Subject: Two-wheeled remote control robot, 100,000 a year

Hello,

We supply toys to one large brand. It reviews its suppliers every year, and returned toys weigh heavily in those talks. For its next range it wants a two-wheeled remote control toy robot: a helmeted hero in white armour, with a visor that lights up and a large wheel on each side. We expect to sell 100,000 a year. The brand already has a 2.4 GHz wrist remote, so we need only the robot.

It should drive forward and back, turn on the spot, dance and play songs. It runs on hard floors and thin rugs, at 0.35 m/s or more on a hard floor with fresh cells. Going from full speed ahead to full speed back must not throw it on its face, and it has to stay upright when switched off. The head should turn by hand, at least 25 degrees each way, and stay where it is put.

The supply is 6 V from household alkaline cells, and one set should last 1.5 hours of play. The robot has to fit our window box, which is 180 mm long, 140 mm wide and 180 mm high inside. With cells it may weigh 500 g.

It must pass EN 71-1 and EN 62115. Please allow for a child who leans on any part of the head with 110 N, pulls a wheel outward with 90 N, or twists the head against its end stop with 1.5 N m. Most of our returns on driven toys are stripped gears, from children who hold a wheel or force it round by hand. Take 20 N at the rim for that. Nothing may break, and the robot should drive on afterwards.

Kind regards

The designer's answer:

## What a child does to it

Driving is the light load. At the 500 g limit the robot weighs 4.9 N. With a rolling drag of 10% on a rug, it needs 0.5 N, or 0.01 N m at each 78 mm wheel.

The hands set the strength:

- 20 N at the rim is 20 × 0.039 = 0.78 N m on the drive.
- 110 N at the head's edge, 42 mm to one side, puts up to 110 × (1/2 + 42/105) = 99 N on one wheel.
- 90 N pulls a wheel off its axle, or the axle out of the body.
- 1.5 N m twists the neck against its stop.

## Standing up, turning and not stripping

| Choice | Taken | Alternative | Why the alternative loses |
|---|---|---|---|
| Third support | Fixed roller in the tail | Balancing on two wheels | It falls over when switched off |
| Steering | One motor per wheel | One motor for both wheels | It can't drive the wheels in opposite directions, as a turn on the spot needs |
| First gear stage | Crown gear | Single-start worm | A worm locks, so each push by hand would slip and wear the clutch |
| Overload | Slip clutch on the axle | Solid gear train | 0.78 N m puts 79 N on the last mesh, about 100 MPa in acetal teeth |
| Cells | Four AA | Four AAA | Play takes about 0.6 A, so 1.5 h needs 0.9 Ah; an AAA holds little more even at light drain |

The roller doesn't swivel, so it skids in turns. The centre of mass is estimated at 20 mm behind the axle, and the roller stands 87.5 mm behind it. It carries 20/87.5 of 4.9 N, or 1.1 N. With friction of 0.3, the skid resists with 0.3 × 1.1 × 87.5 = 29 N mm. The wheels, 105 mm apart, carry the other 3.8 N. With the same friction they can turn the robot with 0.3 × 3.8 × 52.5 = 60 N mm, and the running torque is enough for that.

The cells lie flat in the belly behind the axle. This keeps the mass low and the roller on the floor.

## From motor to floor

A size 130 motor stands upright in each gear unit. The stages are 10:30, 10:32, 10:32 and 11:33, together 92.2:1.

| At each wheel | Value |
|---|---|
| Needed on a rug | 0.01 N m |
| Running: 0.7 mN m × 92.2 × 60% | 0.039 N m |
| At the driver's 0.55 A limit: 2.2 mN m × 92.2 × 60% | 0.12 N m |
| Clutch slips | about 0.16 N m |

At 9,000 rpm the wheel turns at 98 rpm, which gives 0.40 m/s.

The clutch is twelve V-shaped dogs on the axle's flange, with 45 degree flanks at a mean radius of 5.6 mm. A spring presses the output gear on them with 17 N. Without friction they ride out at 17 × 5.6 = 95 N mm, and with friction of 0.25 at about 160 N mm. That puts 16 N on the last mesh, or about 20 MPa in its teeth. The slip torque depends on friction, so it must be measured with the chosen grease.

The axle runs in plain bores of gear case and cover. With 100 N at the tread, 19 mm outside the case, it bends at about 21 MPa. A sleeve on the body's flank takes over once the play is used up.

A pulled wheel loads its screw, then the axle's flange, then the case. The case's boss lands on a ring in the body half after 0.1 mm, so the two mounting screws don't carry the 90 N alone.

## Reversing without a fall

With the centre of mass about 60 mm high, the robot tips forward at 20/60 = 0.33 g. Both motors at the driver's limit push with 2 × 0.12/0.039 = 6.2 N, which is more than enough to tip it on a floor with good grip. The controller therefore spreads a full reversal over 0.4 s: 0.8 m/s in 0.4 s is 0.2 g. This limit exists only in firmware.

## A head that turns, and is leaned on

The neck is a hollow spool. The body halves trap its lower flange and the head shells its upper one. Two keys turn it with the head, and a greased O-ring holds the setting. A lug meets a stop in each body half at 30 degrees each way.

Twisting with 1.5 N m puts 1.5/0.0172 = 87 N on the lug. The contact face is 2.4 × 1.2 mm, so it sees 30 MPa, which is close for ABS.

A push on a horn is worse than one on the crown. The horn's tip is 42 mm from the neck's axis, so the far edge of the spool is pulled upward with about 100 N. The head's floor is 3 mm thick there, against 1.8 mm for its walls.

## Materials and processes

At 100,000 a year the plastic pieces repay moulds, and the contacts a stamping tool.

| Pieces | Material | Process | What it asks of the shape |
|---|---|---|---|
| Body halves, head shells, fins, horns, collar | ABS | Injection moulding | Draft away from the seams, hollow pegs, slides for side openings |
| Wheels, gear cases, covers | ABS | Injection moulding | Drawn along the axle; the case parts on the motor's axis |
| Battery box and door | ABS | Injection moulding | Slots open downward |
| Lenses | PC | Injection moulding | Flanges glued or held behind the windows |
| Gears, axles, roller | Acetal | Injection moulding | Gates where nothing touches |
| Battery contacts | Steel DC01, nickel-plated | Stamping | Flat, with pips and barbs |
| Clutch and contact springs | Spring steel | Coiling | – |
| Boards | FR4 | Etched, reflowed | Plain outlines |

Bought parts are the motors, cells, speaker, slide switch, plugs, sockets, motor capacitors, steel pins, O-ring, retaining washers, pull ribbon and the door's fittings. All 23 tapping screws are 2.3 × 8 mm.

## Cells, board and leads

The door's M2.5 screw has a waist and a retaining ring, so it stays in the door when loosened. It goes into a brass insert. A ribbon lifts the cells out.

The main board slides into rails under the back, with the switch reaching out through the seam. Five sockets take the leads of battery, lights, speaker and two motors. The light leads pass through the collar's 21 mm bore. The right motor's socket is crossed, because both sides use the same gear unit, turned half round.

## Order of assembly and service

1. Build both gear units. The third gear goes in before the clutch's washer, which overhangs it.
2. Build battery box, door, boards and head.
3. Screw one gear unit into each body half, and glue the speaker into the right one.
4. Lay roller, battery box and head into the left half. Plug in its three leads and slide in the board.
5. Plug in the right half's two leads, close it, and drive four screws from the right.
6. Fit wheels, cells and door.

For repair, the right wheel comes off, as it hides one of the four screws, and these open the body. Fins and horns are glued and can't be replaced singly.

## Check against the brief

| Target | Verdict |
|---|---|
| Box 180 × 140 × 180 mm | Met: about 159 × 121 × 161 mm |
| 500 g with cells | Met by estimate: 380 g |
| 0.35 m/s, fresh cells | Met by calculation: 0.40 m/s at 6 V and 0.039 N m. At the 0.01 N m needed, 0.35 m/s takes about 4.5 V, which leaves 1.5 V for losses in fuses and bridge |
| Thin rugs | To be tested: drive force is ample, but the roller's cheeks clear the floor by less than 4 mm and must be cut higher if they drag |
| Turns on the spot | Met by calculation; the roller skids |
| Dance, songs, lit visor, the brand's remote | Hardware provided; firmware and pairing to be tested |
| Upright when off | Met: three supports, with the estimated centre of mass between them, 20 mm behind the axle and 67.5 mm ahead of the roller |
| Full reversal | To be tested: 0.2 g against 0.33 g, from an estimated centre of mass |
| Head 25 degrees each way, and stays | 30 degrees, met; holding friction to be tested |
| 6 V, 1.5 h | 6 V met; running time to be tested |
| 110 N on the head | To be tested; the horns are the weak spot, and the stress in their glued root pegs and in the neck's flanges must be worked out before release |
| 90 N on a wheel | A straight pull is met by calculation: 4 MPa of shear in the hub under the screw's head, 3 MPa in its thread, 90/(π × 2.3 × 4.2), and 2.3 MPa on the body's ring. A pull at one side of the rim is to be tested: 90 × 39 = 3,510 N mm bends the root of the axle's hexagon (55 mm³) at about 63 MPa, near the yield point of acetal. Before release, the hexagon and the hub's ABS socket must be made strong enough to withstand this pull with a margin; the model doesn't have this change yet |
| 1.5 N m on the neck | To be tested: 30 MPa on the lug; if it yields, lug and stops need a taller contact face |
| 20 N at the rim | Clutch slips well before, at about 0.16/0.039 = 4 N; its torque and wear to be tested. A wheel held while driving stalls its motor at 0.12 N m, below the clutch. Each motor has a fuse that holds 0.25 A; the heat in a stall is to be tested too |
| EN 71-1, EN 62115 | To be tested |

design.py (build123d, millimetres) builds the pieces and their assembly, and ends with product, the parts list, where each made piece names the folder of its shop programs. Part 1 of 3:

FILE: design.py
"""Two-wheeled toy robot. The axle lies along x, the face looks toward -y, and the robot's left is +x."""
import math
from bisect import bisect
from functools import cache
from itertools import accumulate

from build123d import *


WALL, HEAD_WALL = 2, 1.8
FLOOR_T = 3  # of the head, where the neck takes a push on a horn
DRAFT, BLEND = 1, 1.2
WHEEL_D = 78
AXLE_Z = WHEEL_D / 2
ROLLER_Y, ROLLER_D, ROLLER_W, ROLLER_RIBS = 87.5, 22, 18, 4
ROLLER_PIN_D, ROLLER_PIN_L = 3, 24  # ISO 2338
NECK_Y, HEAD_TURN = 1.5, -12
NECK_SWING = 30  # to each side of straight ahead

# Body plans, from the floor up: z, front y, rear y, half width, y of the widest place, and how full the
# front and the rear quarter are across and along (0.55 is an ellipse, 1 nearly square).
HULL = [(22, -40, 102.5, 38, 38, 0.55, 0.9, 0.54, 0.68), (26, -41, 107, 39, 38, 0.55, 0.9, 0.55, 0.7),
        (30, -41.5, 108, 39.8, 38, 0.55, 0.9, 0.56, 0.72), (36.5, -42, 105.3, 40.6, 38, 0.56, 0.9, 0.6, 0.77),
        (44, -42, 98.5, 41.4, 38, 0.66, 0.93, 0.68, 0.82), (53, -42, 89, 42, 36, 0.8, 0.96, 0.76, 0.88),
        (64, -42, 77.5, 42.3, 32, 0.88, 0.98, 0.84, 0.92), (73, -41, 67, 42.3, 26, 0.9, 0.98, 0.88, 0.95),
        (82, -37.5, 55, 42, 18, 0.9, 0.98, 0.9, 0.95), (87, -33.5, 48, 41.5, 12, 0.9, 0.98, 0.9, 0.95),
        (92, -30, 40.5, 40.3, 8, 0.9, 0.97, 0.9, 0.95), (96, -24.5, 33.5, 38.3, 5, 0.9, 0.95, 0.9, 0.93),
        (99, -18, 28, 35, 3, 0.88, 0.92, 0.88, 0.9), (101, -12, 22.5, 29, 2, 0.85, 0.88, 0.85, 0.88),
        (103, -5, 14, 19, 2, 0.8, 0.8, 0.8, 0.8)]
SKIRT = [(10, -35, 99, 39, 12, 0.6, 0.68, 0.62, 0.79), (23, -39.5, 102.5, 39.6, 12, 0.6, 0.68, 0.62, 0.79),
         (29, -41, 104, 39.8, 12, 0.6, 0.68, 0.62, 0.78), (34, -41.5, 103, 39.6, 14, 0.58, 0.7, 0.62, 0.78),
         (41, -38, 96, 39.2, 36, 0.5, 0.82, 0.62, 0.78), (52, -36, 84, 40, 36, 0.55, 0.84, 0.68, 0.8),
         (63, -35, 72, 40.4, 34, 0.55, 0.84, 0.72, 0.82)]
FORK = [(3, 85, 90.5, 9.5, 87.5, 0.8, 0.8, 0.8, 0.8), (6, 80.5, 95, 12.4, 87.5, 0.8, 0.8, 0.8, 0.8),
        (11.5, 77.5, 99, 14.2, 88, 0.8, 0.8, 0.78, 0.78), (19, 76.5, 102.5, 16, 88, 0.8, 0.8, 0.72, 0.72),
        (29, 76, 105.5, 17.5, 88, 0.8, 0.8, 0.62, 0.62)]
BREAST = [(56, -46.8, -5, 43.2, -32, 0.78, 0.55, 0.9, 0.3), (83, -42.5, -5, 43.2, -30, 0.78, 0.5, 0.9, 0.3)]
BREAST_TOP = (87, -36, -5, 42.4, -26, 0.78, 0.5, 0.9, 0.3)
COLLARBONE = [(78, -39, 5, 43, -24, 0.76, 0.6, 0.55, 0.15), (87, -35.5, 5, 43, -22, 0.76, 0.6, 0.55, 0.15),
              (93, -32, 5, 43, -18, 0.76, 0.6, 0.62, 0.2), (97, -25.5, 5, 43, -12, 0.76, 0.6, 0.8, 0.3),
              (101, -16, 5, 43, -5, 0.76, 0.6, 0.8, 0.3)]
DECK_Z, DECK_RISE = 101.2, 0.05
BELLY_Z, BELLY_EDGE = 23.5, 3
BELLY_LINE = [(-55, 11.5), (0, BELLY_Z), (115, BELLY_Z)]  # y, z
# The cape's hem from the side, with the radius at each corner: forward of the axle it follows the belt.
HEM = [(-60, 34.5), (15, 37), (20, 57.5), (39, 57.5), (45, 42), (62, 33.3), (84, 27.5), (115, 25)]
HEM_RADII = [2, 2, 1.5, 14, 60, 60]

# Chest, from the side (y, z) and from the front (x, z).
UPPER_BLOCK = [(-46, 59.5), (-50, 62), (-51, 85), (-49.3, 89), (-32, 96.8), (-25, 90), (-30, 59.5)]
LOWER_BLOCK = [(-41, 35.3), (-44, 37.8), (-45.9, 66), (-33, 66), (-33, 35.3)]
BLOCK_HALF, BLOCK_BEVEL, FRAME_PROUD = 10.2, 2.8, 1
BLOCK_RECESS = [(-3, 39.5), (8.7, 39.5), (8.7, 61), (-3, 61)]
BLOCK_NOTCH = [(7.2, 67.3), (14, 67.3), (14, 69), (7.2, 69)]
RAMP_SIDE = [(-41.5, 78), (-39.5, 88), (-35, 95), (-15, 100.2), (-15, 90), (-30, 78)]
STRAP_SIDE = [(-38, 85), (-34, 97), (-22, 102.9), (10, 102.9), (14, 99.8), (-18, 98.6), (-28, 93.5), (-33, 85)]
STRAP_X, STRAP_W = 16.2, 4.4
BREAST_PLATE = [(-8, 61.6), (16, 63.5), (28.5, 66.8), (46, 78.5), (46, 95), (-8, 95)]
LOUVRE_FIELD = [(17.2, 66), (27.5, 68), (35.5, 73), (38.4, 81.3), (17.2, 81.3)]
LOUVRE_TOP, LOUVRE_PITCH, LOUVRES = 81.3, 3.8, 4
COLLAR_PLATE = [(-8, 80), (41, 81), (40.7, 92), (30, 100), (-8, 100.5)]
COLLAR_BARS = [([(19, 89.3), (34.8, 89.3), (34.8, 94), (19, 94)], 0.7), ([(23.5, 89.8), (34.2, 89.8), (34.2, 92.8), (23.5, 92.8)], 1.4)]
BELLY_PLATE = [(11.5, 36.8), (13.8, 36.8), (19, 49.8), (27, 49.8), (33, 69), (11.5, 69)]
BELLY_RECESS, BELLY_RECESS_END = [(26.6, 37.6), (35.5, 37.6), (40.5, 53.5), (32.9, 53.5)], -20.5
GUSSET = [(11.5, -45, 63.5), (16.3, -44.4, 63.5), (17, -41, 63.5), (11.5, -41, 63.5), (12.4, -43.4, 53), (13.2, -41, 52), (11.5, -41, 52)]
BELT_FRONT = [(-60, 34.5), (-15, 34), (-1, 35.1), (-1, 37.6), (-60, 35.8)]  # its underside doesn't rise behind the chest's slide
BELT_REAR = [(1, 35.2), (70, 37.6), (70, 40.3), (1, 37.9)]
APRON = [(-3, 10), (7, 12), (15.7, 23), (29.5, 32.4), (-3, 31)]
APRON_BAND = [(-3, 25.5), (6, 26.6), (31, 34.8), (6, 32.2), (-3, 32)]
BUCKLE_PLATE = [(-3, -44.2, 35.1), (4.5, -44, 35.1), (6, -43.8, 33), (6, -43.8, 25.5), (3.6, -44, 22.7), (-3, -44.2, 22.6), (-3, -39, 22.5), (4, -39, 22.6),
                (-3, -40.5, 35.2), (4.5, -40.5, 35.2), (6.1, -40, 33), (6.1, -40, 25.5)]
BUCKLE = [(-3, -45.8, 33.2), (2.2, -45.6, 33.2), (3.6, -46.1, 27), (2.1, -46.4, 24.8), (-3, -46.6, 24.8), (-3, -43.6, 34.6), (3.4, -43.6, 34.5), (5.2, -43.6, 26.6), (3, -43.6, 23.3), (-3, -43.6, 23.2)]
BUCKLE_CORE = [(-3, -43.8, 32.6), (1.4, -43.6, 32.4), (-3, -44, 26), (2, -43.8, 26), (3.9, -41.4, 32.4), (3.9, -41, 25.5), (-3, -36.2, 16.9), (2.4, -36, 17.1),
               (-3, -32, 19.6), (4.4, -32, 19.8), (-3, -32, 33.1), (4.4, -32, 32.9)]  # it hollows buckle and keel from inside
KEEL = [(-3, -44.2, 24), (3.6, -44, 24), (7, -39, 25), (-3, -39.5, 25), (-3, -37, 14.2), (3.6, -36.8, 14.3), (7.5, -35, 16.5), (-3, -31, 17.2), (6, -31, 17.3)]

# Shoulder wing: the top and the underside of its arch (y, z) at the root and at the tip, and its plan (x, y).
WING_ROOT_X, WING_TIP_X = 30, 58.5
WING_ROOT = [(-36.5, 78.5), (-19, 97.6), (-10, 100), (13, 101), (36, 92), (35, 89.3), (12, 96.8), (-11, 95.8), (-17.5, 94), (-34.3, 76.9)]
WING_TIP = [(-35.6, 78.5), (-18.6, 96.2), (-13.5, 97.9), (12, 98.9), (35, 91.2), (34.5, 90), (11.8, 97.4), (-13, 96.4), (-17.8, 94.7), (-34.6, 77.5)]
WING_RADII = [0.3, 6, 20, 14, 0.3, 0.3, 12, 16, 4, 0.3]
WING_PLAN = [(38, -34), (42.8, -34), (58, -14.8), (57.2, 11.5), (40.5, 33), (35, 33.2), (32, 17), (32, -16), (38, -26)]
WING_PADS = [([(33.5, -11.5), (50, -11.5), (54, -8), (54, 7), (50, 10.5), (33.5, 10.5)], 0.4), ([(35, -8), (46, -8), (48.5, -5.5), (48.5, 4.5), (46, 7), (35, 7)], 0.8)]

# Back and flanks.
SADDLE = [([(60, 86), (45, 66), (74, 39.5), (98, 59.5), (75, 90)], 0.6), ([(65, 82), (53.3, 66.5), (74.5, 47.3), (93, 64.5), (75, 86)], 1.2)]  # y, z
BACK_STRIP = [(6.2, 57), (12, 57), (12, 41), (25.3, 30), (25.3, 25), (18.5, 25), (6.2, 38.8)]  # x, y
FLANK_RIB = [(-1.5, 48), (0.8, 48), (0.8, 97), (-1.5, 97)]
FLANK_PANEL = [(3.3, 59), (3.3, 87.3), (8, 91.9), (23, 91.9), (23, 59)]
FLANK_GROOVE_TOP, FLANK_GROOVE_PITCH, FLANK_GROOVES = 82.5, 5.4, 5
SKIRT_GROOVE_TOP, SKIRT_GROOVE_PITCH, SKIRT_GROOVES = 55, 2.6, 5
SLEEVE_D, SLEEVE_END = 12, 46.4
ARCH_HALF, ARCH_Z = 10, 19.5
WELLS = [(-25.4, 24.4), (-26.3, 82.4), (16.5, 89), (97.7, 31.4)]  # y, z
POSTS = [(15, 26.6), (29, 40.4), (27, 38.4), (7, 18.6)]  # x from and to which each screw post of the left half is cored
SLOT_Y, SLOT_L, SLOT_TOP, SLOT_PAIR, SLOT_PITCH = 25.8, 14.5, 79.8, 3.3, 5.4
SLOT_W = 1  # wide enough for a blade of mould steel

# Head plans: z, y of the tip, half width at the seam, and how full the quarter is across and along.
HEAD_FLOOR, BROW_Z, CAP_SEAM = 104.8, 131, 11.5
MASK = [(103, -21, 17.5, 0.55, 0.55), (107.3, -25.5, 20.8, 0.55, 0.56), (113, -31, 24, 0.55, 0.57), (122.5, -36.6, 27, 0.55, 0.58), (134, -39, 29, 0.56, 0.6)]
JAW = [(103, -22.5, 21.5, 0.56, 0.56), (106.5, -26.2, 24.7, 0.56, 0.56), (113, -32, 28.4, 0.54, 0.54), (122, -35, 30.6, 0.56, 0.6), (134, -36, 31.4, 0.56, 0.6)]
CHIN_SIDE, CHIN_STEP = [(-40, 98), (-40, 102), (-3, 115.5), (-3, 98)], 0.5
CHEEK_SIDE = [(-5, 98), (-10, 116), (-9, 138), (8, 138), (8, 98)]
NAPE = [(103, 14.5, 21.5, 0.7, 0.7), (108.5, 21.5, 26.1, 0.71, 0.7), (116.5, 27.8, 29.5, 0.74, 0.72), (125.5, 31.8, 31, 0.79, 0.77),
        (137, 33.2, 31.6, 0.82, 0.81), (144, 32.4, 31.2, 0.8, 0.8), (150, 30.6, 29.6, 0.77, 0.78), (157, 27, 26, 0.75, 0.76)]
# The helmet: the control points of its plan (x, y), and that plan's z at y = 0, tip and half width. It rises toward the rear.
HELMET_PLAN = [(31.4, 12.5), (30.6, 0), (26.5, -20), (21, -36), (17.5, -40), (9, -43.3), (0, -43.3)]
HELMET = [(122, -38, 31.2), (144.8, -43.3, 31.4), (156.5, -36.5, 23.5)]
HELMET_RISE = 0.18
HELMET_ROOF = [(-46, 139.6), (-29, 146.3), (-11, 151), (CAP_SEAM + 2, 154.2)]  # y, z on the centre line
NAPE_ROOF = [(-1, 154.6), (12, 153.6), (26, 151), (36, 148.2)]
CROWN_R, CROWN_PROUD = 110, 0.9
CROWN_RIDGE = [(0, -24.4), (11, -23.4), (14, -18), (20.5, -6), (22, 16), (0, 16)]  # x, y
FOREHEAD_WINDOW = [(0, -39.6), (7, -39), (12.4, -37), (15.3, -28), (8, -29.8), (0, -30.4)]  # x, y
TEMPLE_WINDOW = [(-32, 133.2), (-17, 133.2), (-0.5, 144.4), (-17, 142), (-34, 138)]  # y, z
VISOR_WINDOW = [(5.1, 124.6), (7.7, 123), (13, 123.1), (17.8, 123.8), (22.2, 128.6), (12, 127.7), (0, 127.3)]  # x, z
NAPE_PANEL = [(11.5, 105.8), (15.5, 115), (16.5, 124), (17, 146), (14, 149), (0, 149.8)]
NAPE_TAB_Z, NAPE_TAB_HALF, NAPE_TAB_DEPTH = 124.8, 15.2, 10.3
NAPE_RECESS = [(21, 133.3), (18, 112.5), (22, 110), (36, 110), (36, 131.5)]
HEAD_SCREWS = [(22, 116, NECK_Y), (21.7, 146.2, CAP_SEAM)]  # x, z, and the y of the seam that each crosses
HEAD_PILOTS = (9.5, 13)  # their depths
FIN_SIDE = [(-15.3, 117.8), (1.8, 118.5), (13.4, 127), (11.7, 131.8), (26.4, 155.8), (26.4, 160.3), (24.2, 161), (10.5, 150.3), (0.9, 141), (-20, 127)]
FIN_RADII = [1, 1, 1, 0, 2, 1.2, 1.2, 8, 0, 1]
FIN_FACETS = [[(30.7, -20, 127), (30.6, -15.3, 117.8), (35.6, 1, 132)], [(36, 2, 132), (36.2, 12, 131), (37.6, 25, 160)],
              [(35.8, 0, 129), (32.3, 1.8, 118.5), (34.6, 13.4, 127)], [(34.6, 0.9, 141), (36.3, 2, 139.8), (36.2, 23, 161)]]
FIN_BLADE, BLADE_STEP = [(2, 144), (8, 139.8), (13, 131.8), (32, 150), (30, 166), (15, 166)], 0.6
HORN_SIDE = [(11.7, 131.8), (26.4, 155.8), (26.4, 160.3), (24.2, 161), (10.5, 150.3), (0.9, 141)]
HORN_SEAM = [(33.4, 0, 141), (33.4, 10, 141), (34.7, 0, 161)]
HORN_INSIDE = [(28.6, 0, 150), (28.6, 30, 150), (33.3, 0, 161)]
EAR_X = 22
EAR_RECESS = [(24.2, 119.2), (29.3, 119.2), (29.3, 125.6), (24.2, 125.6)]

# Wheel, measured outward from its inner rim.
WHEEL_X, TREAD_W, TREAD_RIBS, WHEEL_W = 47.5, 10.2, 80, 13
TREAD_DEPTH, RIM, FACE_Z, FIELD_Z, DISC_Z, SPOKE_Z = 0.45, 2, 11, 10.4, 8.4, 6.2
FIELD_R, RINGS, RING_PITCH, RING_DEPTH = 30.3, 8, 2.2, 0.5
PAD, PAD_BORDER = [(10, -7.4), (42, -22), (42, 22), (10, 7.4)], 1
SPOKES, HUB_D, HUB_RECESS, HUB_FLOOR, OCTAGON_R = 12, 13.4, 6.8, 1.6, 6.6
WHEEL_TURN = {1: 36, -1: 15}  # of the pads, by side

# Thread-forming screws, 2.3 mm, with pan heads of 4.4
SCREW_D, PILOT, SCREW_HOLE, BOSS_D, WELL_D, TUBE_D, SEAT, SPIGOT = 2.3, 1.9, 2.6, 4.6, 4.9, 7.3, 1.6, 1.2
PILOT_DEPTH, LEAD_IN = 8.5, 0.5
LIP_H, LIP_SKIN = 1.4, 1.05  # the tongue along the body's seam, and how far under the skin it lies

# Gear unit. y and z are measured from the axle, x from the seam
MODULE, OUTPUT_MODULE, PRESSURE, SHIFT, BACKLASH = 0.5, 0.6, 20, 0.3, 0.08
ADDENDUM, DEDENDUM = 0.95, 1.2  # in modules
MOTOR_TEETH, CROWN_TEETH, PINION_TEETH, WHEEL_TEETH, THIRD_TEETH, OUTPUT_TEETH = 10, 30, 10, 32, 11, 33
RATIO = CROWN_TEETH / MOTOR_TEETH * (WHEEL_TEETH / PINION_TEETH) ** 2 * OUTPUT_TEETH / THIRD_TEETH
IDLER_CENTRES = MODULE * (PINION_TEETH + WHEEL_TEETH) / 2
OUTPUT_CENTRES = OUTPUT_MODULE * (THIRD_TEETH + OUTPUT_TEETH) / 2
CROWN_AT = Vector(0, 17)
THIRD_AT = Vector(0, OUTPUT_CENTRES).rotate(Axis.Z, -44)
SECOND_AT = CROWN_AT + (THIRD_AT - CROWN_AT).normalized().rotate(Axis.Z, math.degrees(math.acos((THIRD_AT - CROWN_AT).length / 2 / IDLER_CENTRES))) * IDLER_CENTRES
CASE_WALL, COVER_X, MOTOR_X, CASE_X, TIP_ROOM = 1.4, 4, 13, 31, 0.55
CROWN_IN, CROWN_OUT, CROWN_TIP, CROWN_ROOT, CROWN_DISC, CROWN_PINION, CROWN_HUB, CROWN_PLAY = 7.25, 8.4, 2.15, 3.25, 1.2, 3.4, 2, 0.05
GEAR_HUB_D, GEAR_HUB, GEAR_FACE, PINION_FACE, THIRD_FACE, GEAR_BORE, END_PLAY = 3.7, 4, 2.5, 3.4, 5.8, 2.1, 0.15
SECOND_X, THIRD_X, OUTPUT_X, OUTPUT_FACE = 17.9, 20.9, 24.8, 4.4  # where each large wheel begins
PIN_D, PIN_L, PIN_X, PIN_BOSS_D, PIN_GRIP = 2, 26, 8, 4.4, 3  # ISO 2338
PIN_TIGHT, PIN_PLAY = 0.03, 0.05  # a pin is tight in the seat that it is pressed into, and free in the other
GATE_D, GATE_ROOM_D, GATE_ROOM = 2.6, 3.2, 0.5  # the ring gate on each idle gear's hub, and the recess in the cover in which its stump turns
AXLE_X, STUB_D, STUB_L, GUIDE_D, SHAFT_D, AXLE_CORE, JOURNAL_PLAY, HEX_AF, HEX_L = 8.2, 5.6, 3.6, 6.4, 9.8, 3.5, 0.15, 8, 6
HUB_X = SLEEVE_END + 0.3
CASE_NOSE_D, CASE_NOSE_X = SHAFT_D + 3, CASE_X + 2.4  # the boss round the main journal
THRUST_D, THRUST_X, THRUST_ROOM_D = 13.2, CASE_NOSE_X + 0.1, 14.4  # the ring in each body half on which that boss lands when the wheel is pulled
# Slip clutch: a spring presses the output gear on V-shaped dogs of the axle's flange. They ride out at about 0.16 N m
DOGS, DOG_H, DOG_TIP, DOG_IN, DOG_OUT, DOG_X, DOG_GAP = 12, 0.8, 0.5, 4.4, 6.8, 27.7, 0.1
CLUTCH_X, CLUTCH_D, CLUTCH_WIRE, CLUTCH_COILS, CLUTCH_FREE = 13.6, 8.6, 0.8, 4, 19
RETAINER_BORE, RETAINER_D, RETAINER_T, RETAINER_H = 6, 12, 0.3, 1.1  # a push-on retaining washer
MOTOR_Z, MOTOR_L, MOTOR_D, MOTOR_FLATS, MOTOR_NOSE, MOTOR_TAIL = CROWN_AT.Y + 13, 25, 20, 15, 6, 10  # size 130
MOTOR_SHAFT, MOTOR_NECK, MOTOR_TAG_X, MOTOR_TAG_Y, MOTOR_TAG_Z = 2, 5, 3, 3.5, MOTOR_Z + 22
MOTOR_PINCH, MOTOR_RIB_ZS = 0.03, (MOTOR_Z + 2.5, MOTOR_Z + 17)  # ribs in case and cover clamp the can by its flats
MOTOR_VENT, LEAD_WINDOW = (0, MOTOR_Z + 9.75, 12, 10), (0, MOTOR_TAG_Z - 0.3, 12, 5)  # y, z, width, height
PINION_Z, PINION_L, PINION_BORE = CROWN_AT.Y + 6.2, 4.5, MOTOR_SHAFT - 0.05
KNURL_CREST, KNURL_ROOT, KNURL_TEETH = 2.04, 1.88, 14
CASE_SCREWS, CASE_EAR, CASE_SPIGOT_D = [(-13, 6.8), (14.3, 32.5), (-14.3, 41)], 6.2, 4
CASE_MOUNTS = [(-13.2, 16.5), (14.5, 41)]

# Battery bay for four IEC LR6 cells, 14.5 x 50.5 at most
CELL_D, CELL_L, CELL_PITCH, CELLS = 14.3, 50.3, 14.8, 4
BAY_Y, BAY_Z, BAY_WALL, BAY_HALF = 13.8, BELLY_Z + WALL + 0.4, 1.3, 27.8
BAY_L = CELLS * CELL_PITCH
CELL_YS = [BAY_Y + CELL_PITCH * (k + 0.5) for k in range(CELLS)]
CELL_Z = BAY_Z + CELL_PITCH / 2
CONTACT_T, CONTACT_W, CONTACT_H, CONTACT_TAG, CONTACT_HOLE, CONTACT_LIP = 0.4, 10, 11, 7.5, 1.5, 1
TAG_W, BITE = 3.6, 0.05
PIP_D, PIP_H = 2, 0.7  # it stays behind the lips of its slot: the shortest plus nub (1 mm) reaches it, a cell's flat end doesn't
CONTACT_X = BAY_HALF - CONTACT_T - 0.1
SPRING_D, SPRING_WIRE, SPRING_FREE = 4.5, 0.45, 6.7
SPRING_L = 2 * CONTACT_X - PIP_H - CELL_L
LUG_YS, LUG_W, LUG_T, LUG_X = (26, 54), 8, 1.6, 33.5
BAY_SCREW, BAY_TAB_X, BAY_TAB_W = (BAY_Y + BAY_L / 2, 45.6), 28.6, 8  # it holds the box in the left half
DOOR_T, DOOR_SCREW_Y, DOOR_EAR_R, DOOR_EAR_ROOT, DOOR_TAB_X, DOOR_TAB_W, DOOR_TAB_T, DOOR_TAB_L = 2.4, 7.8, 4.4, 15, 12, 12, 1.6, 3.6
DOOR_Z = BAY_Z - 0.1 - DOOR_T
DOOR_HALF, DOOR_SEAT, DOOR_FLOOR, DOOR_RIB, DOOR_RIB_H = CONTACT_X - 0.7, DOOR_Z + 2.2, 1.6, 1.4, 3.4
# The door's screw is an M2.5 with a waist, on which a DIN 6799 retaining ring keeps it in the door. It goes into a brass insert
DOOR_SCREW_D, DOOR_SCREW_L, DOOR_THREAD_L, WAIST_D, DOOR_HEAD_D = 2.5, 10, 3.5, 1.9, 5
KEEPER_D, KEEPER_T, INSERT_D, INSERT_L = 4.5, 0.5, 3.5, 4
POST_Z, POST_TOP, POST_D = DOOR_SEAT + DOOR_FLOOR, DOOR_SEAT + DOOR_SCREW_L + 0.4, 7.2
RIBBON_W, RIBBON_T, RIBBON_TAIL = 8, 0.15, 6

# Main board, parallel to the back under the switch; its parts face inward
BACK_SLOPE, SWITCH_AT, BOARD_DEPTH, BOARD_T = 42, (0, 73.6, 68.3), 9.7, 1.6
BOARD_W, BOARD_UP, BOARD_DOWN = 46, 23, 13  # from the switch
RAILS = {1: (2, 0.16, 0.3), -1: (17, 0.2, 0.6)}  # by side: x of the mouth, play at the groove's end, lead-in. The left ones hold the board upright.
BACK = Plane(SWITCH_AT, x_dir=(1, 0, 0), z_dir=Vector(0, 0, 1).rotate(Axis.X, -BACK_SLOPE))
BOARD = Plane(BACK.origin - BACK.z_dir * BOARD_DEPTH, x_dir=(1, 0, 0), z_dir=-BACK.z_dir)  # its y runs up the slope
SWITCH_BODY, KNOB, KNOB_H, SWITCH_TRAVEL = (6.7, 12.8, 6.4), 3.9, 6, 2.2  # SS-12D10
SWITCH_Y, SWITCH_PITCH, SWITCH_HOLE = -0.5, 4.7, 1.5
SOCKETS = {name: (16 - 8 * k, 17.5) for k, name in enumerate(("battery", "left motor", "lights", "right motor", "speaker"))}  # JST PH, two ways
SOCKET_BODY, SOCKET_PITCH, SOCKET_HOLE, PLUG_H = (5.9, 4.5, 6), 2, 0.8, 8
SPEAKER_AT, SPEAKER_D, SPEAKER_X = (26, 70), 27, 37.6
SPEAKER_TAGS, SPEAKER_TAG_H = [(9, -2), (9, 2)], 3.8
WIRE_D = 1.1  # 26 AWG

# Neck
COLLAR_D, JOURNAL_D, FLANGE_D, COLLAR_BORE, NECK_BORE = 30.4, 27.4, 31, 21, 27.8
SEAT_LOW, SEAT_TOP, FLANGE_T = 98.2, 102.2, 1.4
ORING_D, ORING_CORD, ORING_Z, ORING_SQUEEZE = 25, 1.5, 100.2, 0.25  # a greased friction ring, not a seal: about 0.2 N m
GROOVE_D = NECK_BORE - 2 * (ORING_CORD - ORING_SQUEEZE)
KEY_D, KEY_R, KEY_W = 25, 14.4, 4
STOP_R, STOP_HALF = 19, 10

# Lenses, light board and the pegs of fins and cap
LENS_T, LENS_GAP, LENS_SUNK, LENS_FLANGE, CUP_FLOOR = 1.1, 0.05, 0.4, 1.2, 1.2
LIGHT_Y, LIGHT_T, LIGHT_SCREW = -22, 1.2, (6.5, 117.8)
LIGHT_BOARD = [(10.5, 114), (16, 122), (16, 139)]  # x, z
LIGHT_SOCKET = (0, 128)
EYE = (12.4, 126)
VISOR_LENS = [(11, 113.4), (15, 120), (26, 122), (26, 130)]
FIN_PEGS, FIN_PEG_D, FIN_PEG_X, FIN_PEG_FLOORS = [(-1.5, 134.6), (-5, 124)], 4, 27.8, (33.2, 31.4)  # one in the cap and one in the face shell
HORN_PEG, HORN_PEG_D = (15, 147.5), 2.5
HORN_ROOT, HORN_ROOT_D, HORN_ROOT_X = (6.6, 141.2), 5, 28.8  # the horn's own peg in the cap takes a push on the tip
PEG_WALL, PEG_PLAY = 1.1, 0.1  # the pegs are hollow; the play is their glue line
BROW_PEG, BROW_PEG_D, BROW_PEG_END, BROW_PEG_L = (10, 133.4), 4, -33.8, 5.4  # x, z; two pegs of the cap go into a rib that stands on the face's brow
BROW_RIB = [(17.5, 129), (17.5, 132), (13.5, 137.6)]
HORN_NOSE, HORN_GLUE = 1.7, 0.05  # its blunt front end and its glue line
CAP_GATE_Z, CAP_GATE_DEPTH = BROW_Z + 12, 1.2  # the cap's edge gate, whose stump lies in a recess of the horn


# ---------------------------------------------------------------- shapes that many pieces use
SIDE, FRONT, PLAN = Plane.YZ, Plane.XZ, Plane.XY  # their normals are +x, -y and +z


def slope(degrees):
    return math.tan(math.radians(degrees))


def both_sides(half):
    """The left half of an outline, with its mirror image."""
    return half + [(-u, v) for u, v in half[::-1] if u]


def both_ways(middle, half):
    """The same, about another centre line."""
    return [(middle + u, v) for u, v in both_sides(half)]


def outset(points, by):
    """The polygon with every side moved outward."""
    turn = math.copysign(1, sum(a[0] * b[1] - a[1] * b[0] for a, b in zip(points, points[1:] + points[:1])))
    normals = [Vector(b[1] - a[1], a[0] - b[0]).normalized() * turn for a, b in zip(points, points[1:] + points[:1])]
    return [tuple(Vector(p) + (m + n) * (by / (1 + m.dot(n))))[:2] for p, m, n in zip(points, normals[-1:] + normals, normals)]


def oblong(u, v, width, height):
    return [(u - width / 2, v - height / 2), (u + width / 2, v - height / 2), (u + width / 2, v + height / 2), (u - width / 2, v + height / 2)]


def prism(plane, points, start, end, draft=0, radius=0, grow=0):
    """The outline, true to size at start, drawn to end along the plane's normal and narrowing by the draft."""
    def ring(at, by):
        with BuildLine(plane.offset(at)) as line:
            if radius:
                FilletPolyline(*outset(points, by), radius=radius, close=True)
            else:
                Polyline(*outset(points, by), close=True)
        return line.wire()
    if not draft:
        return Solid.extrude(Face(ring(start, grow)), plane.z_dir * (end - start))
    return Solid.make_loft([ring(start, grow), ring(end, grow - abs(end - start) * slope(draft))], ruled=True)


def peg(plane, at, d, start, end, draft=0.5):
    """A round boss or core pin, d across at start and narrowing toward end."""
    way = plane.z_dir * math.copysign(1, end - start)
    base, length = Plane(plane.from_local_coords((*at, start)), x_dir=plane.x_dir, z_dir=way), abs(end - start)
    return Solid.make_cone(d / 2, d / 2 - length * slope(draft), length, base) if draft else Solid.make_cylinder(d / 2, length, base)


def pilot_hole(plane, at, start, end):
    """For a thread-forming screw that enters at start."""
    way = math.copysign(1, end - start)
    return peg(plane, at, PILOT, start, end, 0.55) + peg(plane, at, PILOT + 1.4, start - way * 0.4, start + way * 0.35, 45)


def seat(plane, at, d, start, end, draft=0, lead=LEAD_IN):
    """A bore with a lead-in at start."""
    way = math.copysign(1, end - start)
    return peg(plane, at, d, start, end, draft) + peg(plane, at, d + 2 * lead + 0.2, start - way * 0.1, start + way * (lead + 0.1), 45)


def common(first, *others):
    with BuildPart() as shared:
        add(first)
        for other in others:
            add(other, mode=Mode.INTERSECT)
    return shared.part


def beyond(a, b, c, inside, shift=0):
    """A large block on the far side of the plane through three corners, seen from a point inside."""
    a, b, c = Vector(a), Vector(b), Vector(c)
    normal = (b - a).cross(c - a).normalized()
    normal *= math.copysign(1, normal.dot(a - Vector(inside)))
    return prism(Plane(a + normal * shift, z_dir=normal), oblong(0, 0, 400, 400), 0, 100)


def eased(rows, z):
    """The row at any height, on curves that pass through the given rows and never overshoot them."""
    rates = [[(v - u) / (b[0] - a[0]) for u, v in zip(a, b)] for a, b in zip(rows, rows[1:])]
    slopes = [rates[0], *([2 * p * q / (p + q) if p * q > 0 else 0 for p, q in zip(a, b)] for a, b in zip(rates, rates[1:])), rates[-1]]
    k = min(max(bisect([r[0] for r in rows], z) - 1, 0), len(rows) - 2)
    h = rows[k + 1][0] - rows[k][0]
    t = min(max((z - rows[k][0]) / h, 0), 1)
    past = z - rows[k][0] - t * h
    return [(1 + 2 * t) * (1 - t) ** 2 * a + t * (1 - t) ** 2 * h * p + t * t * (3 - 2 * t) * b + t * t * (t - 1) * h * q + past * (p if t == 0 else q)
            for a, b, p, q in zip(rows[k], rows[k + 1], slopes[k], slopes[k + 1])]


def stations(rows, grow, outward, low=0, high=0):
    """Rows at even steps along the surface, moved outward by grow; outward gives the sign of each size after z."""
    def moved(z):
        row = eased(rows, z)
        near = [(eased(rows, z + grow * math.sin(k * math.pi / 40)), grow * math.cos(k * math.pi / 40)) for k in range(-19, 20)] if grow else [(row, 0)]
        for i, sign in enumerate(outward, 1):
            row[i] = sign * (max if grow > 0 else min)(sign * r[i] + reach for r, reach in near)
        return row
    z0, z1 = rows[0][0] + low, rows[-1][0] - high
    fine = [moved(z0 + (z1 - z0) * k / 80) for k in range(81)]
    run = [0, *accumulate(math.dist(a[:len(outward) + 1], b[:len(outward) + 1]) for a, b in zip(fine, fine[1:]))]
    count = min(3 * len(rows) - 3, 26)
    spots = [(bisect(run, s := run[-1] * k / count) - 1, s) for k in range(count)]
    return [moved(fine[i][0] + (fine[i + 1][0] - fine[i][0]) * (s - run[i]) / (run[i + 1] - run[i])) for i, s in spots] + [fine[-1]]


def half_plan(z, front, rear, half, waist, *full):
    """The left half of a body plan. It leans away from the seam by the draft."""
    def quarter(tip, across, along):
        lean = math.copysign(slope(DRAFT), waist - tip)
        return [(-1, tip - lean, z), (across * half, tip + lean * across * half, z), (half, waist + along * (tip - waist), z), (half, waist, z)]
    fore, aft = quarter(front, *full[:2]), quarter(rear, *full[2:])
    return Wire([Edge.make_bezier(*fore), Edge.make_bezier(*aft[::-1]), Edge.make_line(aft[0], fore[0])])


def left_of_seam(shape):
    return common(shape, prism(SIDE, oblong(25, 80, 220, 200), 0, 70))


def pair(shape):
    return [shape, shape.mirror(SIDE)]


def faceted(corners):
    with BuildPart() as block:
        ConvexPolyhedron(corners)
    return left_of_seam(block.part)


def body_form(rows, grow=0, low=0, high=0):
    return left_of_seam(Solid.make_loft([half_plan(*row) for row in stations(rows, grow, (-1, 1, 1), low, high)]))


def bow(left):
    """A closed plan: the spline of these control points, from the left of the seam to the tip, and its mirror image."""
    spans = len(left) - 3
    right = [(-x, y, z) for x, y, z in left[::-1]]
    knots = [0] * 3 + [*range(spans)] + [spans] * 3 + [*range(spans + 1, 2 * spans + 1)] + [2 * spans] * 3
    return Wire([Edge.make_bspline(left + right[1:], knots, 3), Edge.make_line(right[-1], left[0])])


def head_plan(z, tip, half, across, along, seam):
    """It leans away from the seam by the draft."""
    lean = slope(DRAFT) * along * abs(tip - seam)
    return bow([(half, seam + math.copysign(1, seam - tip), z), (half - lean, seam + along * (tip - seam), z), (across * half, tip, z), (0, tip, z)])


def head_form(rows, seam, grow=0):
    way = math.copysign(1, rows[0][1] - seam)
    form = Solid.make_loft([head_plan(*row, seam) for row in stations(rows, grow, (way, 1))])
    return common(form, prism(FRONT, oblong(0, 130, 100, 100), -seam, -seam - 60 * way))


def under_roof(line, grow=0):
    """All that lies under a roof with this centre line, crowned from side to side."""
    half = 36
    sag = CROWN_R - math.sqrt(CROWN_R ** 2 - half ** 2)
    def arch(y, z):
        corners = [(half, y, z - sag), (half, y, 95), (-half, y, 95), (-half, y, z - sag)]
        return Wire([Edge.make_three_point_arc(corners[3], (0, y, z), corners[0]), *(Edge.make_line(a, b) for a, b in zip(corners, corners[1:]))])
    return Solid.make_loft([arch(y, z + grow * 1.03) for y, z in line])


def on_floor(form, grow):
    """The form cut off at the head's floor, which rises away from the seam by the draft."""
    z, lift = HEAD_FLOOR - grow, 50 * slope(0.6)
    return common(form, prism(SIDE, [(NECK_Y - 50, z + lift), (NECK_Y, z), (NECK_Y + 50, z + lift), (NECK_Y + 50, 170), (NECK_Y - 50, 170)], -50, 50))


# ---------------------------------------------------------------- the body's skin, left half
@cache
def hull(grow=0):
    deck = [(0, 0, DECK_Z), (0, 10, DECK_Z + 10 * DECK_RISE), (10, 0, DECK_Z - 10 * slope(DRAFT))]
    return body_form(HULL, grow, high=max(-grow, 0) * 0.6) - beyond(*deck, (0, 0, 0), grow)


def above_belly(grow):
    return prism(SIDE, BELLY_LINE + [(115, 80), (-55, 80)], -1, 50, 0.6, [1, 25, 1, 1, 1], grow)


@cache
def skirt(grow=0):
    with BuildPart() as tub:
        add(Solid.make_loft([half_plan(*row) for row in stations(SKIRT, grow, (-1, 1, 1))]))
        add(above_belly(grow), mode=Mode.INTERSECT)
        floor = [face for face in tub.faces() if face.normal_at().Z < -0.9]
        fillet([edge for face in floor for edge in face.edges() if edge.center().X > 1 and abs(edge.tangent_at(0.5).X) < 0.99], BELLY_EDGE + grow)
    return left_of_seam(tub.part)


def below_hem(grow=0):
    return prism(SIDE, HEM + [(115, 0), (-60, 0)], -1, 50, -DRAFT, [1, *HEM_RADII, 1, 1, 1], -grow)


def chest_block(side, grow, half=BLOCK_HALF):
    """A block on the middle of the chest: its side outline, with bevelled flanks."""
    face, root = min(y for y, _ in side) + 0.5, half + BLOCK_BEVEL
    plan = [(-5, face - 4), (half - 1.6, face - 4), (root, face + 6.5), (root + 0.6, face + 35), (-5, face + 35)]
    return common(prism(SIDE, side, 0, 20, DRAFT, BLEND, grow), prism(PLAN, plan, 30, 105, 0, BLEND, grow))


def breast_plate(grow):
    low, top = (eased(BREAST, z) for z in (BREAST[0][0], BREAST[1][0] + grow * 0.5))
    rows = [(z, front - grow, rear + grow, half + grow, *rest) for z, front, rear, half, *rest in (low, top, (BREAST_TOP[0] + grow * 0.5, *BREAST_TOP[1:]))]
    plate = left_of_seam(Solid.make_loft([half_plan(*row) for row in rows], ruled=True))
    return common(plate, prism(FRONT, BREAST_PLATE, 48, 12, -16, 2 * BLEND, grow - 1))


def collar_plate(grow):
    return common(body_form(COLLARBONE, grow), prism(FRONT, COLLAR_PLATE, 7 - grow, 45, DRAFT, 2 * BLEND, grow))


@cache
def body_mass(grow=0):
    """The large forms of the body. With a negative grow: the room inside them."""
    with BuildPart() as mass:
        add(hull(grow))
        add(below_hem(grow), mode=Mode.SUBTRACT)
        add(skirt(grow))
        add(body_form(FORK, grow, low=-grow * 2.5))
        add(collar_plate(grow))
        add(breast_plate(grow))
        add(prism(SIDE, RAMP_SIDE, 0, STRAP_X + STRAP_W / 2 + grow, DRAFT, grow=grow))
        add(chest_block(LOWER_BLOCK, grow, BLOCK_HALF - 0.4))
        add(chest_block(UPPER_BLOCK, grow))
    return mass.part


def wing(lift=0):
    ends = [prism(SIDE, [(y, z + lift) for y, z in arch], x, x + 1, radius=WING_RADII).faces().sort_by(Axis.X)[0].outer_wire()
            for x, arch in ((WING_ROOT_X, WING_ROOT), (WING_TIP_X, WING_TIP))]
    return Solid.make_loft(ends, ruled=True)


def wing_plate():
    with BuildPart() as plate:
        add(common(wing(), prism(PLAN, WING_PLAN, 70, 110, radius=[0.5, 0.8, 2.5, 2.5, 1, 0.5, 1, 1, 1])))
        rim = {edge for face in plate.faces() if abs(face.normal_at().Z) < 0.01 for edge in face.edges() if edge.center().X > SLEEVE_END - 2}
        fillet([edge for face in plate.faces() if face.normal_at().Z > 0.2 for edge in face.edges() if edge in rim], 0.4)
    return plate.part


def strap():
    with BuildPart() as band:
        add(prism(SIDE, STRAP_SIDE, STRAP_X - 2, STRAP_X + STRAP_W + 2, radius=[0, 4, 5, 4, 0, 0, 0, 0]))
        crest = max(z for _, z in STRAP_SIDE)
        for x, way in ((STRAP_X, -1), (STRAP_X + STRAP_W, 1)):  # its flanks lean in toward the top and the front
            corners = (x, -20, 100), (x + way * 10 * slope(0.7), -10, 100), (x + way * 10 * slope(1.5), -20, 90)
            add(beyond(*corners, (x - way, -20, 100)), mode=Mode.SUBTRACT)
        fillet([edge for edge in band.edges() if abs(edge.center().Z - crest) < 0.01 and edge.length > 10], 1.2)
    return band.part


def louvres():
    """Four blind slats, each deepest under its upper edge."""
    steps = [(LOUVRE_TOP - LOUVRE_PITCH * k - down, depth) for k in range(LOUVRES) for down, depth in ((0.8, 1), (LOUVRE_PITCH - 0.3, 0.2))]
    steps = [(LOUVRE_TOP + 1, 1), *steps, (steps[-1][0] - 2, 0.2)]
    slats = [half_plan(z, front + depth, rear, half - depth, *rest) for (z, front, rear, half, *rest), depth in ((eased(BREAST, z), depth) for z, depth in steps[::-1])]
    return prism(FRONT, LOUVRE_FIELD, 33, 50, -DRAFT) - Solid.make_loft(slats, ruled=True)


def flank_recess(outlines, depth):
    """Recesses behind the flank rib that run out toward the cape."""
    floor = Solid.make_loft([half_plan(z, front, rear, half - depth, *rest) for z, front, rear, half, *rest in stations(HULL[5:12], 0, (-1, 1, 1))])
    floor = floor.rotate(Axis((42, 4, 0), (0, 0, 1)), -math.degrees(depth / 24))
    return [prism(SIDE, outline, 37, 44) - floor for outline in outlines]


def roller_arch(grow=0):
    return prism(FRONT, [(-5, 0), (ARCH_HALF, 0), (ARCH_HALF, ARCH_Z - 1.5), (-5, ARCH_Z + 0.7)], -70, -110, radius=[1, 1, 4.5, 1], grow=grow)


@cache
def body_outside():
    belt = [common(hull(0.8), prism(SIDE, BELT_FRONT, 0, 45, 0.6)), common(skirt(0.9), prism(SIDE, BELT_REAR, 0, 45, DRAFT), below_hem(-1))]
    apron = [common(skirt(0.6), prism(FRONT, APRON, 15, 50), above_belly(-0.3)), common(skirt(1.5), prism(FRONT, APRON_BAND, 15, 50))]
    frame = chest_block([(y - FRAME_PROUD, z) for y, z in LOWER_BLOCK], 0.1, BLOCK_HALF - 0.2) - prism(FRONT, BLOCK_RECESS, 30, 53, -DRAFT)
    bars = [common(body_form(COLLARBONE, proud), prism(FRONT, outline, 22, 40, radius=BLEND / 2)) for outline, proud in COLLAR_BARS]
    pads = [common(wing(proud), prism(PLAN, outline, 103, 97.6, -15, grow=-0.9)) for outline, proud in WING_PADS]
    saddle = [common(hull(proud), prism(SIDE, outline, 0, 46, DRAFT, 5)) for outline, proud in SADDLE]
    slats = [oblong(13.2, FLANK_GROOVE_TOP - k * FLANK_GROOVE_PITCH, 18.4, 2.6) for k in range(FLANK_GROOVES)]
    grooves = [prism(SIDE, oblong(33, SKIRT_GROOVE_TOP - k * SKIRT_GROOVE_PITCH, 24, 1.1), 36, 46) for k in range(SKIRT_GROOVES)]
    with BuildPart() as skin:
        add(body_mass())
        # belt, apron, belly plate, saddle and the axle's sleeve
        add([*belt, apron[0], saddle[0], peg(SIDE, (0, AXLE_Z), SLEEVE_D, SLEEVE_END, 34, -1.5)])
        add([apron[1], saddle[1], common(hull(0.9), prism(FRONT, BELLY_PLATE, 25, 50)), strap(), *bars])
        # the belly's recess, the chest's notch and louvres, the skirt's grooves
        add([prism(FRONT, BELLY_RECESS, -BELLY_RECESS_END, 40, -DRAFT) - hull(-0.6), prism(FRONT, BLOCK_NOTCH, 49.5, 53, -8), louvres(),
             common(Compound(grooves), below_hem(0.3)) - skirt(-0.5)], mode=Mode.SUBTRACT)
        # keel, buckle, the belly's frame, wing, back strip and flank rib
        add([faceted(KEEL), faceted(BUCKLE_PLATE), faceted(BUCKLE), frame, faceted(GUSSET), wing_plate(), *pads])
        add([common(hull(0.4), prism(PLAN, BACK_STRIP, 75, 105)), common(hull(0.8), prism(SIDE, FLANK_RIB, 34, 46))])
        add(flank_recess([FLANK_PANEL], 0.5) + flank_recess(slats, 0.95), mode=Mode.SUBTRACT)
    return skin.part


# ---------------------------------------------------------------- the head's skin
def helmet_space(grow=0):
    """Above the brow line and forward of the cap's seam."""
    return prism(SIDE, [(-55, BROW_Z - 1), (CAP_SEAM, BROW_Z + 0.2), (CAP_SEAM, 170), (-55, 170)], -45, 45, grow=grow)


@cache
def face_mass(grow=0):
    with BuildPart() as mass:
        add(head_form(MASK, NECK_Y, grow))
        add(common(head_form(JAW, NECK_Y, grow - CHIN_STEP), prism(SIDE, CHIN_SIDE, -40, 40, grow=grow)))
        add(common(head_form(JAW, NECK_Y, grow), prism(SIDE, CHEEK_SIDE, -40, 40, grow=grow)))
    return on_floor(mass.part, grow)

@cache
def helmet_mass(grow=0):
    (wide, rear), long = HELMET_PLAN[0], HELMET_PLAN[0][1] - HELMET_PLAN[-1][1]
    plans = []
    for (z, tip, half), lift, spread in zip(HELMET, (0, 0.25, 0), (1.05, 1.05, 1.3)):
        plan = [(x / wide * (half + grow * spread), rear + (y - rear) / long * (rear - tip + grow * spread)) for x, y in HELMET_PLAN]
        plans.append(bow([(x, y, z + grow * lift + HELMET_RISE * y) for x, y in plan]))
    with BuildPart() as mass:
        add(Solid.make_loft(plans, ruled=True))
        add(under_roof(HELMET_ROOF, grow), mode=Mode.INTERSECT)
        if not grow:
            fillet([edge for edge in mass.edges() if edge.bounding_box().size.Y > 30 and edge.bounding_box().min.Z > BROW_Z], 2)
        add(prism(SIDE, oblong(CAP_SEAM - 30, 145, 60, 40), -40, 40), mode=Mode.INTERSECT)
    return mass.part


@cache
def nape_mass(grow=0):
    with BuildPart() as mass:
        add(head_form(NAPE, NECK_Y, grow))
        add(under_roof(NAPE_ROOF, grow), mode=Mode.INTERSECT)
        fillet([edge for edge in mass.edges() if edge.bounding_box().size.Y > 15 and edge.bounding_box().min.Z > 140], 4 + grow)
    return on_floor(mass.part, grow)


def fin_mass(grow=0):
    with BuildPart() as mass:
        add(prism(SIDE, FIN_SIDE, 39, EAR_X + grow, -DRAFT if not grow else -0.7, 0 if grow else FIN_RADII, grow - 0.1))
        add([beyond(*corners, (25, 0, 132), grow) for corners in FIN_FACETS], mode=Mode.SUBTRACT)
    return mass.part


def head_clearance():
    """Fin and horn are cut to face and helmet, and to the way along which the rear shell comes off between them."""
    seam = nape_mass(0.15).faces().filter_by(Axis.Y).sort_by(Axis.Y)[0]
    return [face_mass(0.15), common(helmet_mass(0.15), helmet_space(0.3)), Solid.extrude(seam, (0, 40, 0)) - helmet_space(-0.15)]


# ---------------------------------------------------------------- body halves
def in_wall(*shapes):
    """Bosses and ribs, cut off where they are sunk into the body's wall."""
    return [solid for shape in shapes for solid in (shape & body_mass(-LIP_SKIN)).solids()]


def on_back(down, out):
    """y and z of a place that lies so far down the slope from the switch and out from the back."""
    return tuple(BACK.from_local_coords((0, down, out)))[1:]


def door_opening(grow=0):
    (ear, tip), (root, front), (half, _), (_, rear) = door_plan(0.3)
    outline = [(-3, tip - 0.1), (ear, tip), (root, front - 0.15), (half, front), (half, rear), (-3, rear + 0.35)]
    return prism(PLAN, outline, BELLY_Z - 3, BAY_Z + 0.5, radius=[0, 4.3, 5.7, 1, 1, 0], grow=grow)


def switch_slot(grow=0):
    return prism(BACK, oblong(0, -SWITCH_Y, KNOB + 0.6, KNOB + SWITCH_TRAVEL + 1), -6, 3, grow=grow)


def neck_bore(grow=0):
    return peg(PLAN, (0, NECK_Y), NECK_BORE + 2 * grow, SEAT_LOW - 3, SEAT_TOP + 1, 0)


def roller_room(grow=0):
    return [roller_arch(grow), peg(SIDE, (ROLLER_Y, ROLLER_D / 2), ROLLER_D + 1.6 + 2 * grow, -1, ROLLER_W / 2 + 0.6 + grow, 1)]


def board_rails(side):
    """Two rails that hang from the back; the board's edges slide into their grooves."""
    start, play, lead = RAILS[side]
    low, high = -BOARD_DEPTH - BOARD_T - 1.4, -BOARD_DEPTH + 1.4
    section = [(1.4, low), (1.4, 3), (0.3, 3), (0.3, high), (-1.2, high), (-1.2, low)], oblong(-0.9, -BOARD_DEPTH - BOARD_T / 2, 2, BOARD_T + play)
    rails = []
    for edge, way in ((-BOARD_UP, -1), (BOARD_DOWN, 1)):
        rail, groove = ([on_back(edge + way * d, n) for d, n in outline] for outline in section)
        mouth = prism(SIDE, groove, start + lead + (BOARD_W / 2 - start) * slope(0.6), start - 0.1, -45)
        rails.append(prism(SIDE, rail, start, 44, -0.5) - prism(SIDE, groove, BOARD_W / 2 + 0.15, start - 1, -0.6) - mouth)
    return rails


def lug_hood(y):
    """It holds a lug of the battery box down on the floor."""
    start, top = BAY_HALF + BAY_WALL + 0.3, BAY_Z + LUG_T + 0.1
    hood = prism(SIDE, [(y - LUG_W / 2 - 1.4, BELLY_Z), (y + LUG_W / 2 + 1.4, BELLY_Z), (y + LUG_W / 2 + 1.4, top + 1.3), (y - LUG_W / 2 - 1.4, top + 1.3)], start, 41, -0.6)
    pocket = oblong(y, top - 4, LUG_W + 0.3, 8)
    return hood - prism(SIDE, pocket, start - 0.1, 42, 0.6) - prism(SIDE, pocket, start + 0.4, start - 0.1, -45, grow=-0.05)


def neck_stop():
    rays = [Vector(0, r).rotate(Axis.Z, -NECK_SWING - STOP_HALF) + (0, NECK_Y) for r in (FLANGE_D / 2 + 0.5, STOP_R - 0.6)]
    (x0, y0, _), (x1, y1, _) = rays
    low = SEAT_LOW - FLANGE_T - 0.3
    return common(prism(PLAN, [(x0, y0), (x1, y1), (40, y1 + 0.3), (40, y0 - 0.3)], 90, 103), prism(FRONT, [(5, low), (41, low - 0.4), (41, 103), (5, 103)], 0, -30))


@cache
def body_shell():
    """What both halves have in common, as a left half."""
    with BuildPart() as shell:
        add(body_outside())
        add([body_mass(-WALL), faceted(BUCKLE_CORE)], mode=Mode.SUBTRACT)
        hidden = in_wall(prism(SIDE, oblong(NECK_Y, SEAT_LOW + 3, FLANGE_D + 0.6, 6), 0, 38, -0.55), neck_stop(), *map(lug_hood, LUG_YS))
        add([left_of_seam(peg(PLAN, (0, NECK_Y), FLANGE_D + 0.6, SEAT_TOP, SEAT_LOW + 1.5, -2)), *hidden])
        # the thrust ring behind the sleeve, with the hem's ledge cut back to its face
        add(in_wall(peg(SIDE, (0, AXLE_Z), THRUST_D, THRUST_X, 44, -DRAFT)))
        add(peg(SIDE, (0, AXLE_Z), THRUST_ROOM_D, THRUST_X, CASE_X, -DRAFT), mode=Mode.SUBTRACT)
        sleeve = peg(SIDE, (0, AXLE_Z), SHAFT_D - 0.05, SLEEVE_END, 32, -2)  # the drafted axle runs in its mouth with 0.3 of play
        add([neck_bore(), door_opening(), switch_slot(), sleeve, *roller_room()], mode=Mode.SUBTRACT)
        add(peg(SIDE, (ROLLER_Y, ROLLER_D / 2), ROLLER_PIN_D + 2.6, ROLLER_W / 2 + 0.3, 13, -1))
    return shell.part


def seam_face(grow):
    return [face for face in body_mass(grow).faces().filter_by(Axis.X) if abs(face.center().X) < 0.01]


def drive_mounts(side):
    """Two bosses for the gear unit, and their pilot holes"""
    spots = [(side * y, AXLE_Z + z) for y, z in CASE_MOUNTS]
    return in_wall(*(peg(SIDE, at, BOSS_D, CASE_X, 44, -DRAFT) for at in spots)), [pilot_hole(SIDE, at, CASE_X, CASE_X + 7.4) for at in spots]


def boss_foot(at, start):
    """It ties a low screw boss to the floor"""
    return prism(SIDE, oblong(at[0], at[1] - 4.4, 1.4, 6), start + LIP_H + 0.4, 40, -0.6)


def roller_seat(d, depth, lead):
    return seat(SIDE, (ROLLER_Y, ROLLER_D / 2), d, ROLLER_W / 2 + 0.3, depth, lead=lead)


def make_left_body():
    bosses, pilots = drive_mounts(1)
    with BuildPart() as half:
        add(body_shell())
        # the tongue, along the inner half of the seam
        rim = [face for face in body_shell().faces().filter_by(Axis.X) if abs(face.center().X) < 0.01]
        tongue = common(Compound([Solid.extrude(face, (-LIP_H, 0, 0)) for face in rim]), Compound([Solid.extrude(face, (-LIP_H, 0, 0)) for face in seam_face(-LIP_SKIN)]))
        add(tongue - lip_gaps())
        # short screw posts, cored down to the wall
        posts = [peg(SIDE, at, BOSS_D, start, 44, -0.6) for at, (start, _) in zip(WELLS, POSTS)]
        add(bosses + in_wall(*board_rails(1), peg(SIDE, BAY_SCREW, BOSS_D, BAY_TAB_X, 44, -DRAFT), *(boss_foot(WELLS[k], POSTS[k][0]) for k in (0, 3)), *posts))
        add([peg(SIDE, at, BOSS_D, start, start - SPIGOT, 5) for at, (start, _) in zip(WELLS, POSTS)])
        add([pilot_hole(SIDE, at, start - SPIGOT, end) for at, (start, end) in zip(WELLS, POSTS)], mode=Mode.SUBTRACT)
        add(pilots + [pilot_hole(SIDE, BAY_SCREW, BAY_TAB_X, BAY_TAB_X + PILOT_DEPTH), roller_seat(ROLLER_PIN_D - PIN_TIGHT, ROLLER_PIN_L / 2, 0.3)], mode=Mode.SUBTRACT)
    return half.part


def lip_gaps(grow=0):
    """The tongue stops short of the neck's seat, the roller, the door's front edge and the buckle."""
    gaps = [oblong(NECK_Y, 100, FLANGE_D + 5, 12), oblong(ROLLER_Y - 1, 15, 36, 24), oblong(5, 23, 12, 10), oblong(-39, 24.5, 18, 21)]
    return [prism(SIDE, gap, -3, 3, grow=grow) for gap in gaps]


def speaker_slots():
    heights = [SLOT_TOP - SLOT_PITCH * (k // 2) - SLOT_PAIR * (k % 2) for k in range(8)]
    return [prism(SIDE, oblong(SLOT_Y, z, SLOT_L, SLOT_W), 39, 44) for z in heights]


def make_right_body():
    bosses, pilots = drive_mounts(-1)
    with BuildPart() as half:
        add(body_shell())
        add(Compound([Solid.extrude(face, (LIP_H + 0.2, 0, 0)) for face in seam_face(0.1 - LIP_SKIN)]) - lip_gaps(-0.3), mode=Mode.SUBTRACT)
        bores = [peg(SIDE, SPEAKER_AT, SPEAKER_D + 0.2, SPEAKER_X, 30, -3), peg(SIDE, SPEAKER_AT, SPEAKER_D - 1.4, SPEAKER_X - 1, 45, 3)]
        ring = peg(SIDE, SPEAKER_AT, SPEAKER_D + 2.7, SPEAKER_X - 2.2, 44, -3) - bores
        # the wells' tubes reach across the seam to the left half's posts
        tubes = [peg(SIDE, at, TUBE_D, -start, 44, -0.6) for at, (start, _) in zip(WELLS, POSTS)]
        ends = [peg(SIDE, at, TUBE_D, -start, 0, -0.6) for at, (start, _) in zip(WELLS, POSTS)]
        add(bosses + in_wall(*board_rails(-1), ring, boss_foot(WELLS[0], 0), *tubes) + ends)
        wells = [hole for at, (start, _) in zip(WELLS, POSTS) for hole in screw_well(SIDE, at, -start, 1, start + 52)]
        add(pilots + wells + speaker_slots() + [roller_seat(ROLLER_PIN_D + 2 * PIN_PLAY, ROLLER_PIN_L / 2 + 0.3, 0.6)], mode=Mode.SUBTRACT)
        mirror(about=SIDE, mode=Mode.REPLACE)
    return half.part


def screw_well(plane, at, seam, way, depth):
    """From the seam: a socket for the other shell's boss, the screw's hole, and the well for its head."""
    return [seat(plane, at, BOSS_D + 0.2, seam, seam + way * SPIGOT, 1, 0.3), peg(plane, at, SCREW_HOLE, seam, seam + way * 5, 0),
            peg(plane, at, WELL_D - 0.1, seam + way * (SPIGOT + SEAT), seam + way * depth, -0.55)]


# ---------------------------------------------------------------- head
def neck_key(grow=0, y=NECK_Y):
    """The collar's upper journal: a key in front and one behind turn it with the head."""
    low, high = HEAD_FLOOR - 3, HEAD_FLOOR + FLOOR_T + 0.5
    keys = both_sides([(KEY_W / 2, y - KEY_R), (KEY_W / 2 + KEY_R * slope(2), y), (KEY_W / 2, y + KEY_R)])
    return peg(PLAN, (0, y), KEY_D + 2 * grow, low, high, 0) + prism(PLAN, keys, low, high, grow=grow)


def head_boss(x, z, seam, form, pilot):
    """A boss that runs forward from the seam into the wall, its spigot, and its pilot hole."""
    return [common(peg(FRONT, (x, z), BOSS_D, -seam, 42, -0.5), form), peg(FRONT, (x, z), BOSS_D, -seam, -seam - SPIGOT, 5)], pilot_hole(FRONT, (x, z), -seam - SPIGOT, -seam + pilot)


def visor_window(grow=0, draft=0):
    return prism(FRONT, both_sides(VISOR_WINDOW), 16, 42, draft, 0.3 + grow, grow)


def behind_brow(grow=0):
    """The rib on the brow, filled up as far as the seam."""
    plans = [head_plan(z, tip - grow, half + grow, *full, NECK_Y) for z, tip, half, *full in (eased(MASK, z) for z in (BROW_Z - 3, BROW_Z + 8))]
    return common(Solid.make_loft(plans, ruled=True), prism(FRONT, both_sides(BROW_RIB), -NECK_Y, 45, 0.6))


def hollow_peg(plane, at, d, tip, root):
    """A peg with a lead-in, for a hole of this size."""
    way = math.copysign(1, root - tip)
    return common(peg(plane, at, d - PEG_PLAY - 0.05, tip, root, -0.55), peg(plane, at, d - 0.8, tip, tip + way * 15, -45))


def peg_core(plane, at, d, tip, floor):
    return peg(plane, at, d - 2 * PEG_WALL, tip, floor, DRAFT)


def make_face_shell():
    x, z, seam = HEAD_SCREWS[0]
    with BuildPart() as shell:
        add(face_mass())
        add(common(helmet_mass(-1.3), prism(SIDE, [(-45, BROW_Z - 1.9), (-21, BROW_Z - 2.2), (-21, BROW_Z), (-45, BROW_Z)], -30, 30)))  # the shelf under the brow
        add(on_floor(face_mass(-HEAD_WALL), -FLOOR_T), mode=Mode.SUBTRACT)
        add(helmet_space(), mode=Mode.SUBTRACT)
        add(common(behind_brow(-0.1), Pos(0, 0, -0.3) * helmet_space()) - behind_brow(-HEAD_WALL + 0.1))
        add([visor_window(), neck_key(0.1), *pair(peg(FRONT, BROW_PEG, BROW_PEG_D, 30, 42, 0)), *pair(peg(SIDE, FIN_PEGS[1], FIN_PEG_D, 25, 35, 0))], mode=Mode.SUBTRACT)
        for side in (1, -1):
            boss, pilot = head_boss(side * x, z, seam, face_mass(-HEAD_WALL / 2), HEAD_PILOTS[0])
            at, end = (side * LIGHT_SCREW[0], LIGHT_SCREW[1]), -LIGHT_Y + CUP_FLOOR
            add(boss + [common(peg(FRONT, at, BOSS_D, end, 40, -0.6), face_mass(-HEAD_WALL / 2))])
            add([pilot, pilot_hole(FRONT, at, end, end + 6.6)], mode=Mode.SUBTRACT)
    return shell.part
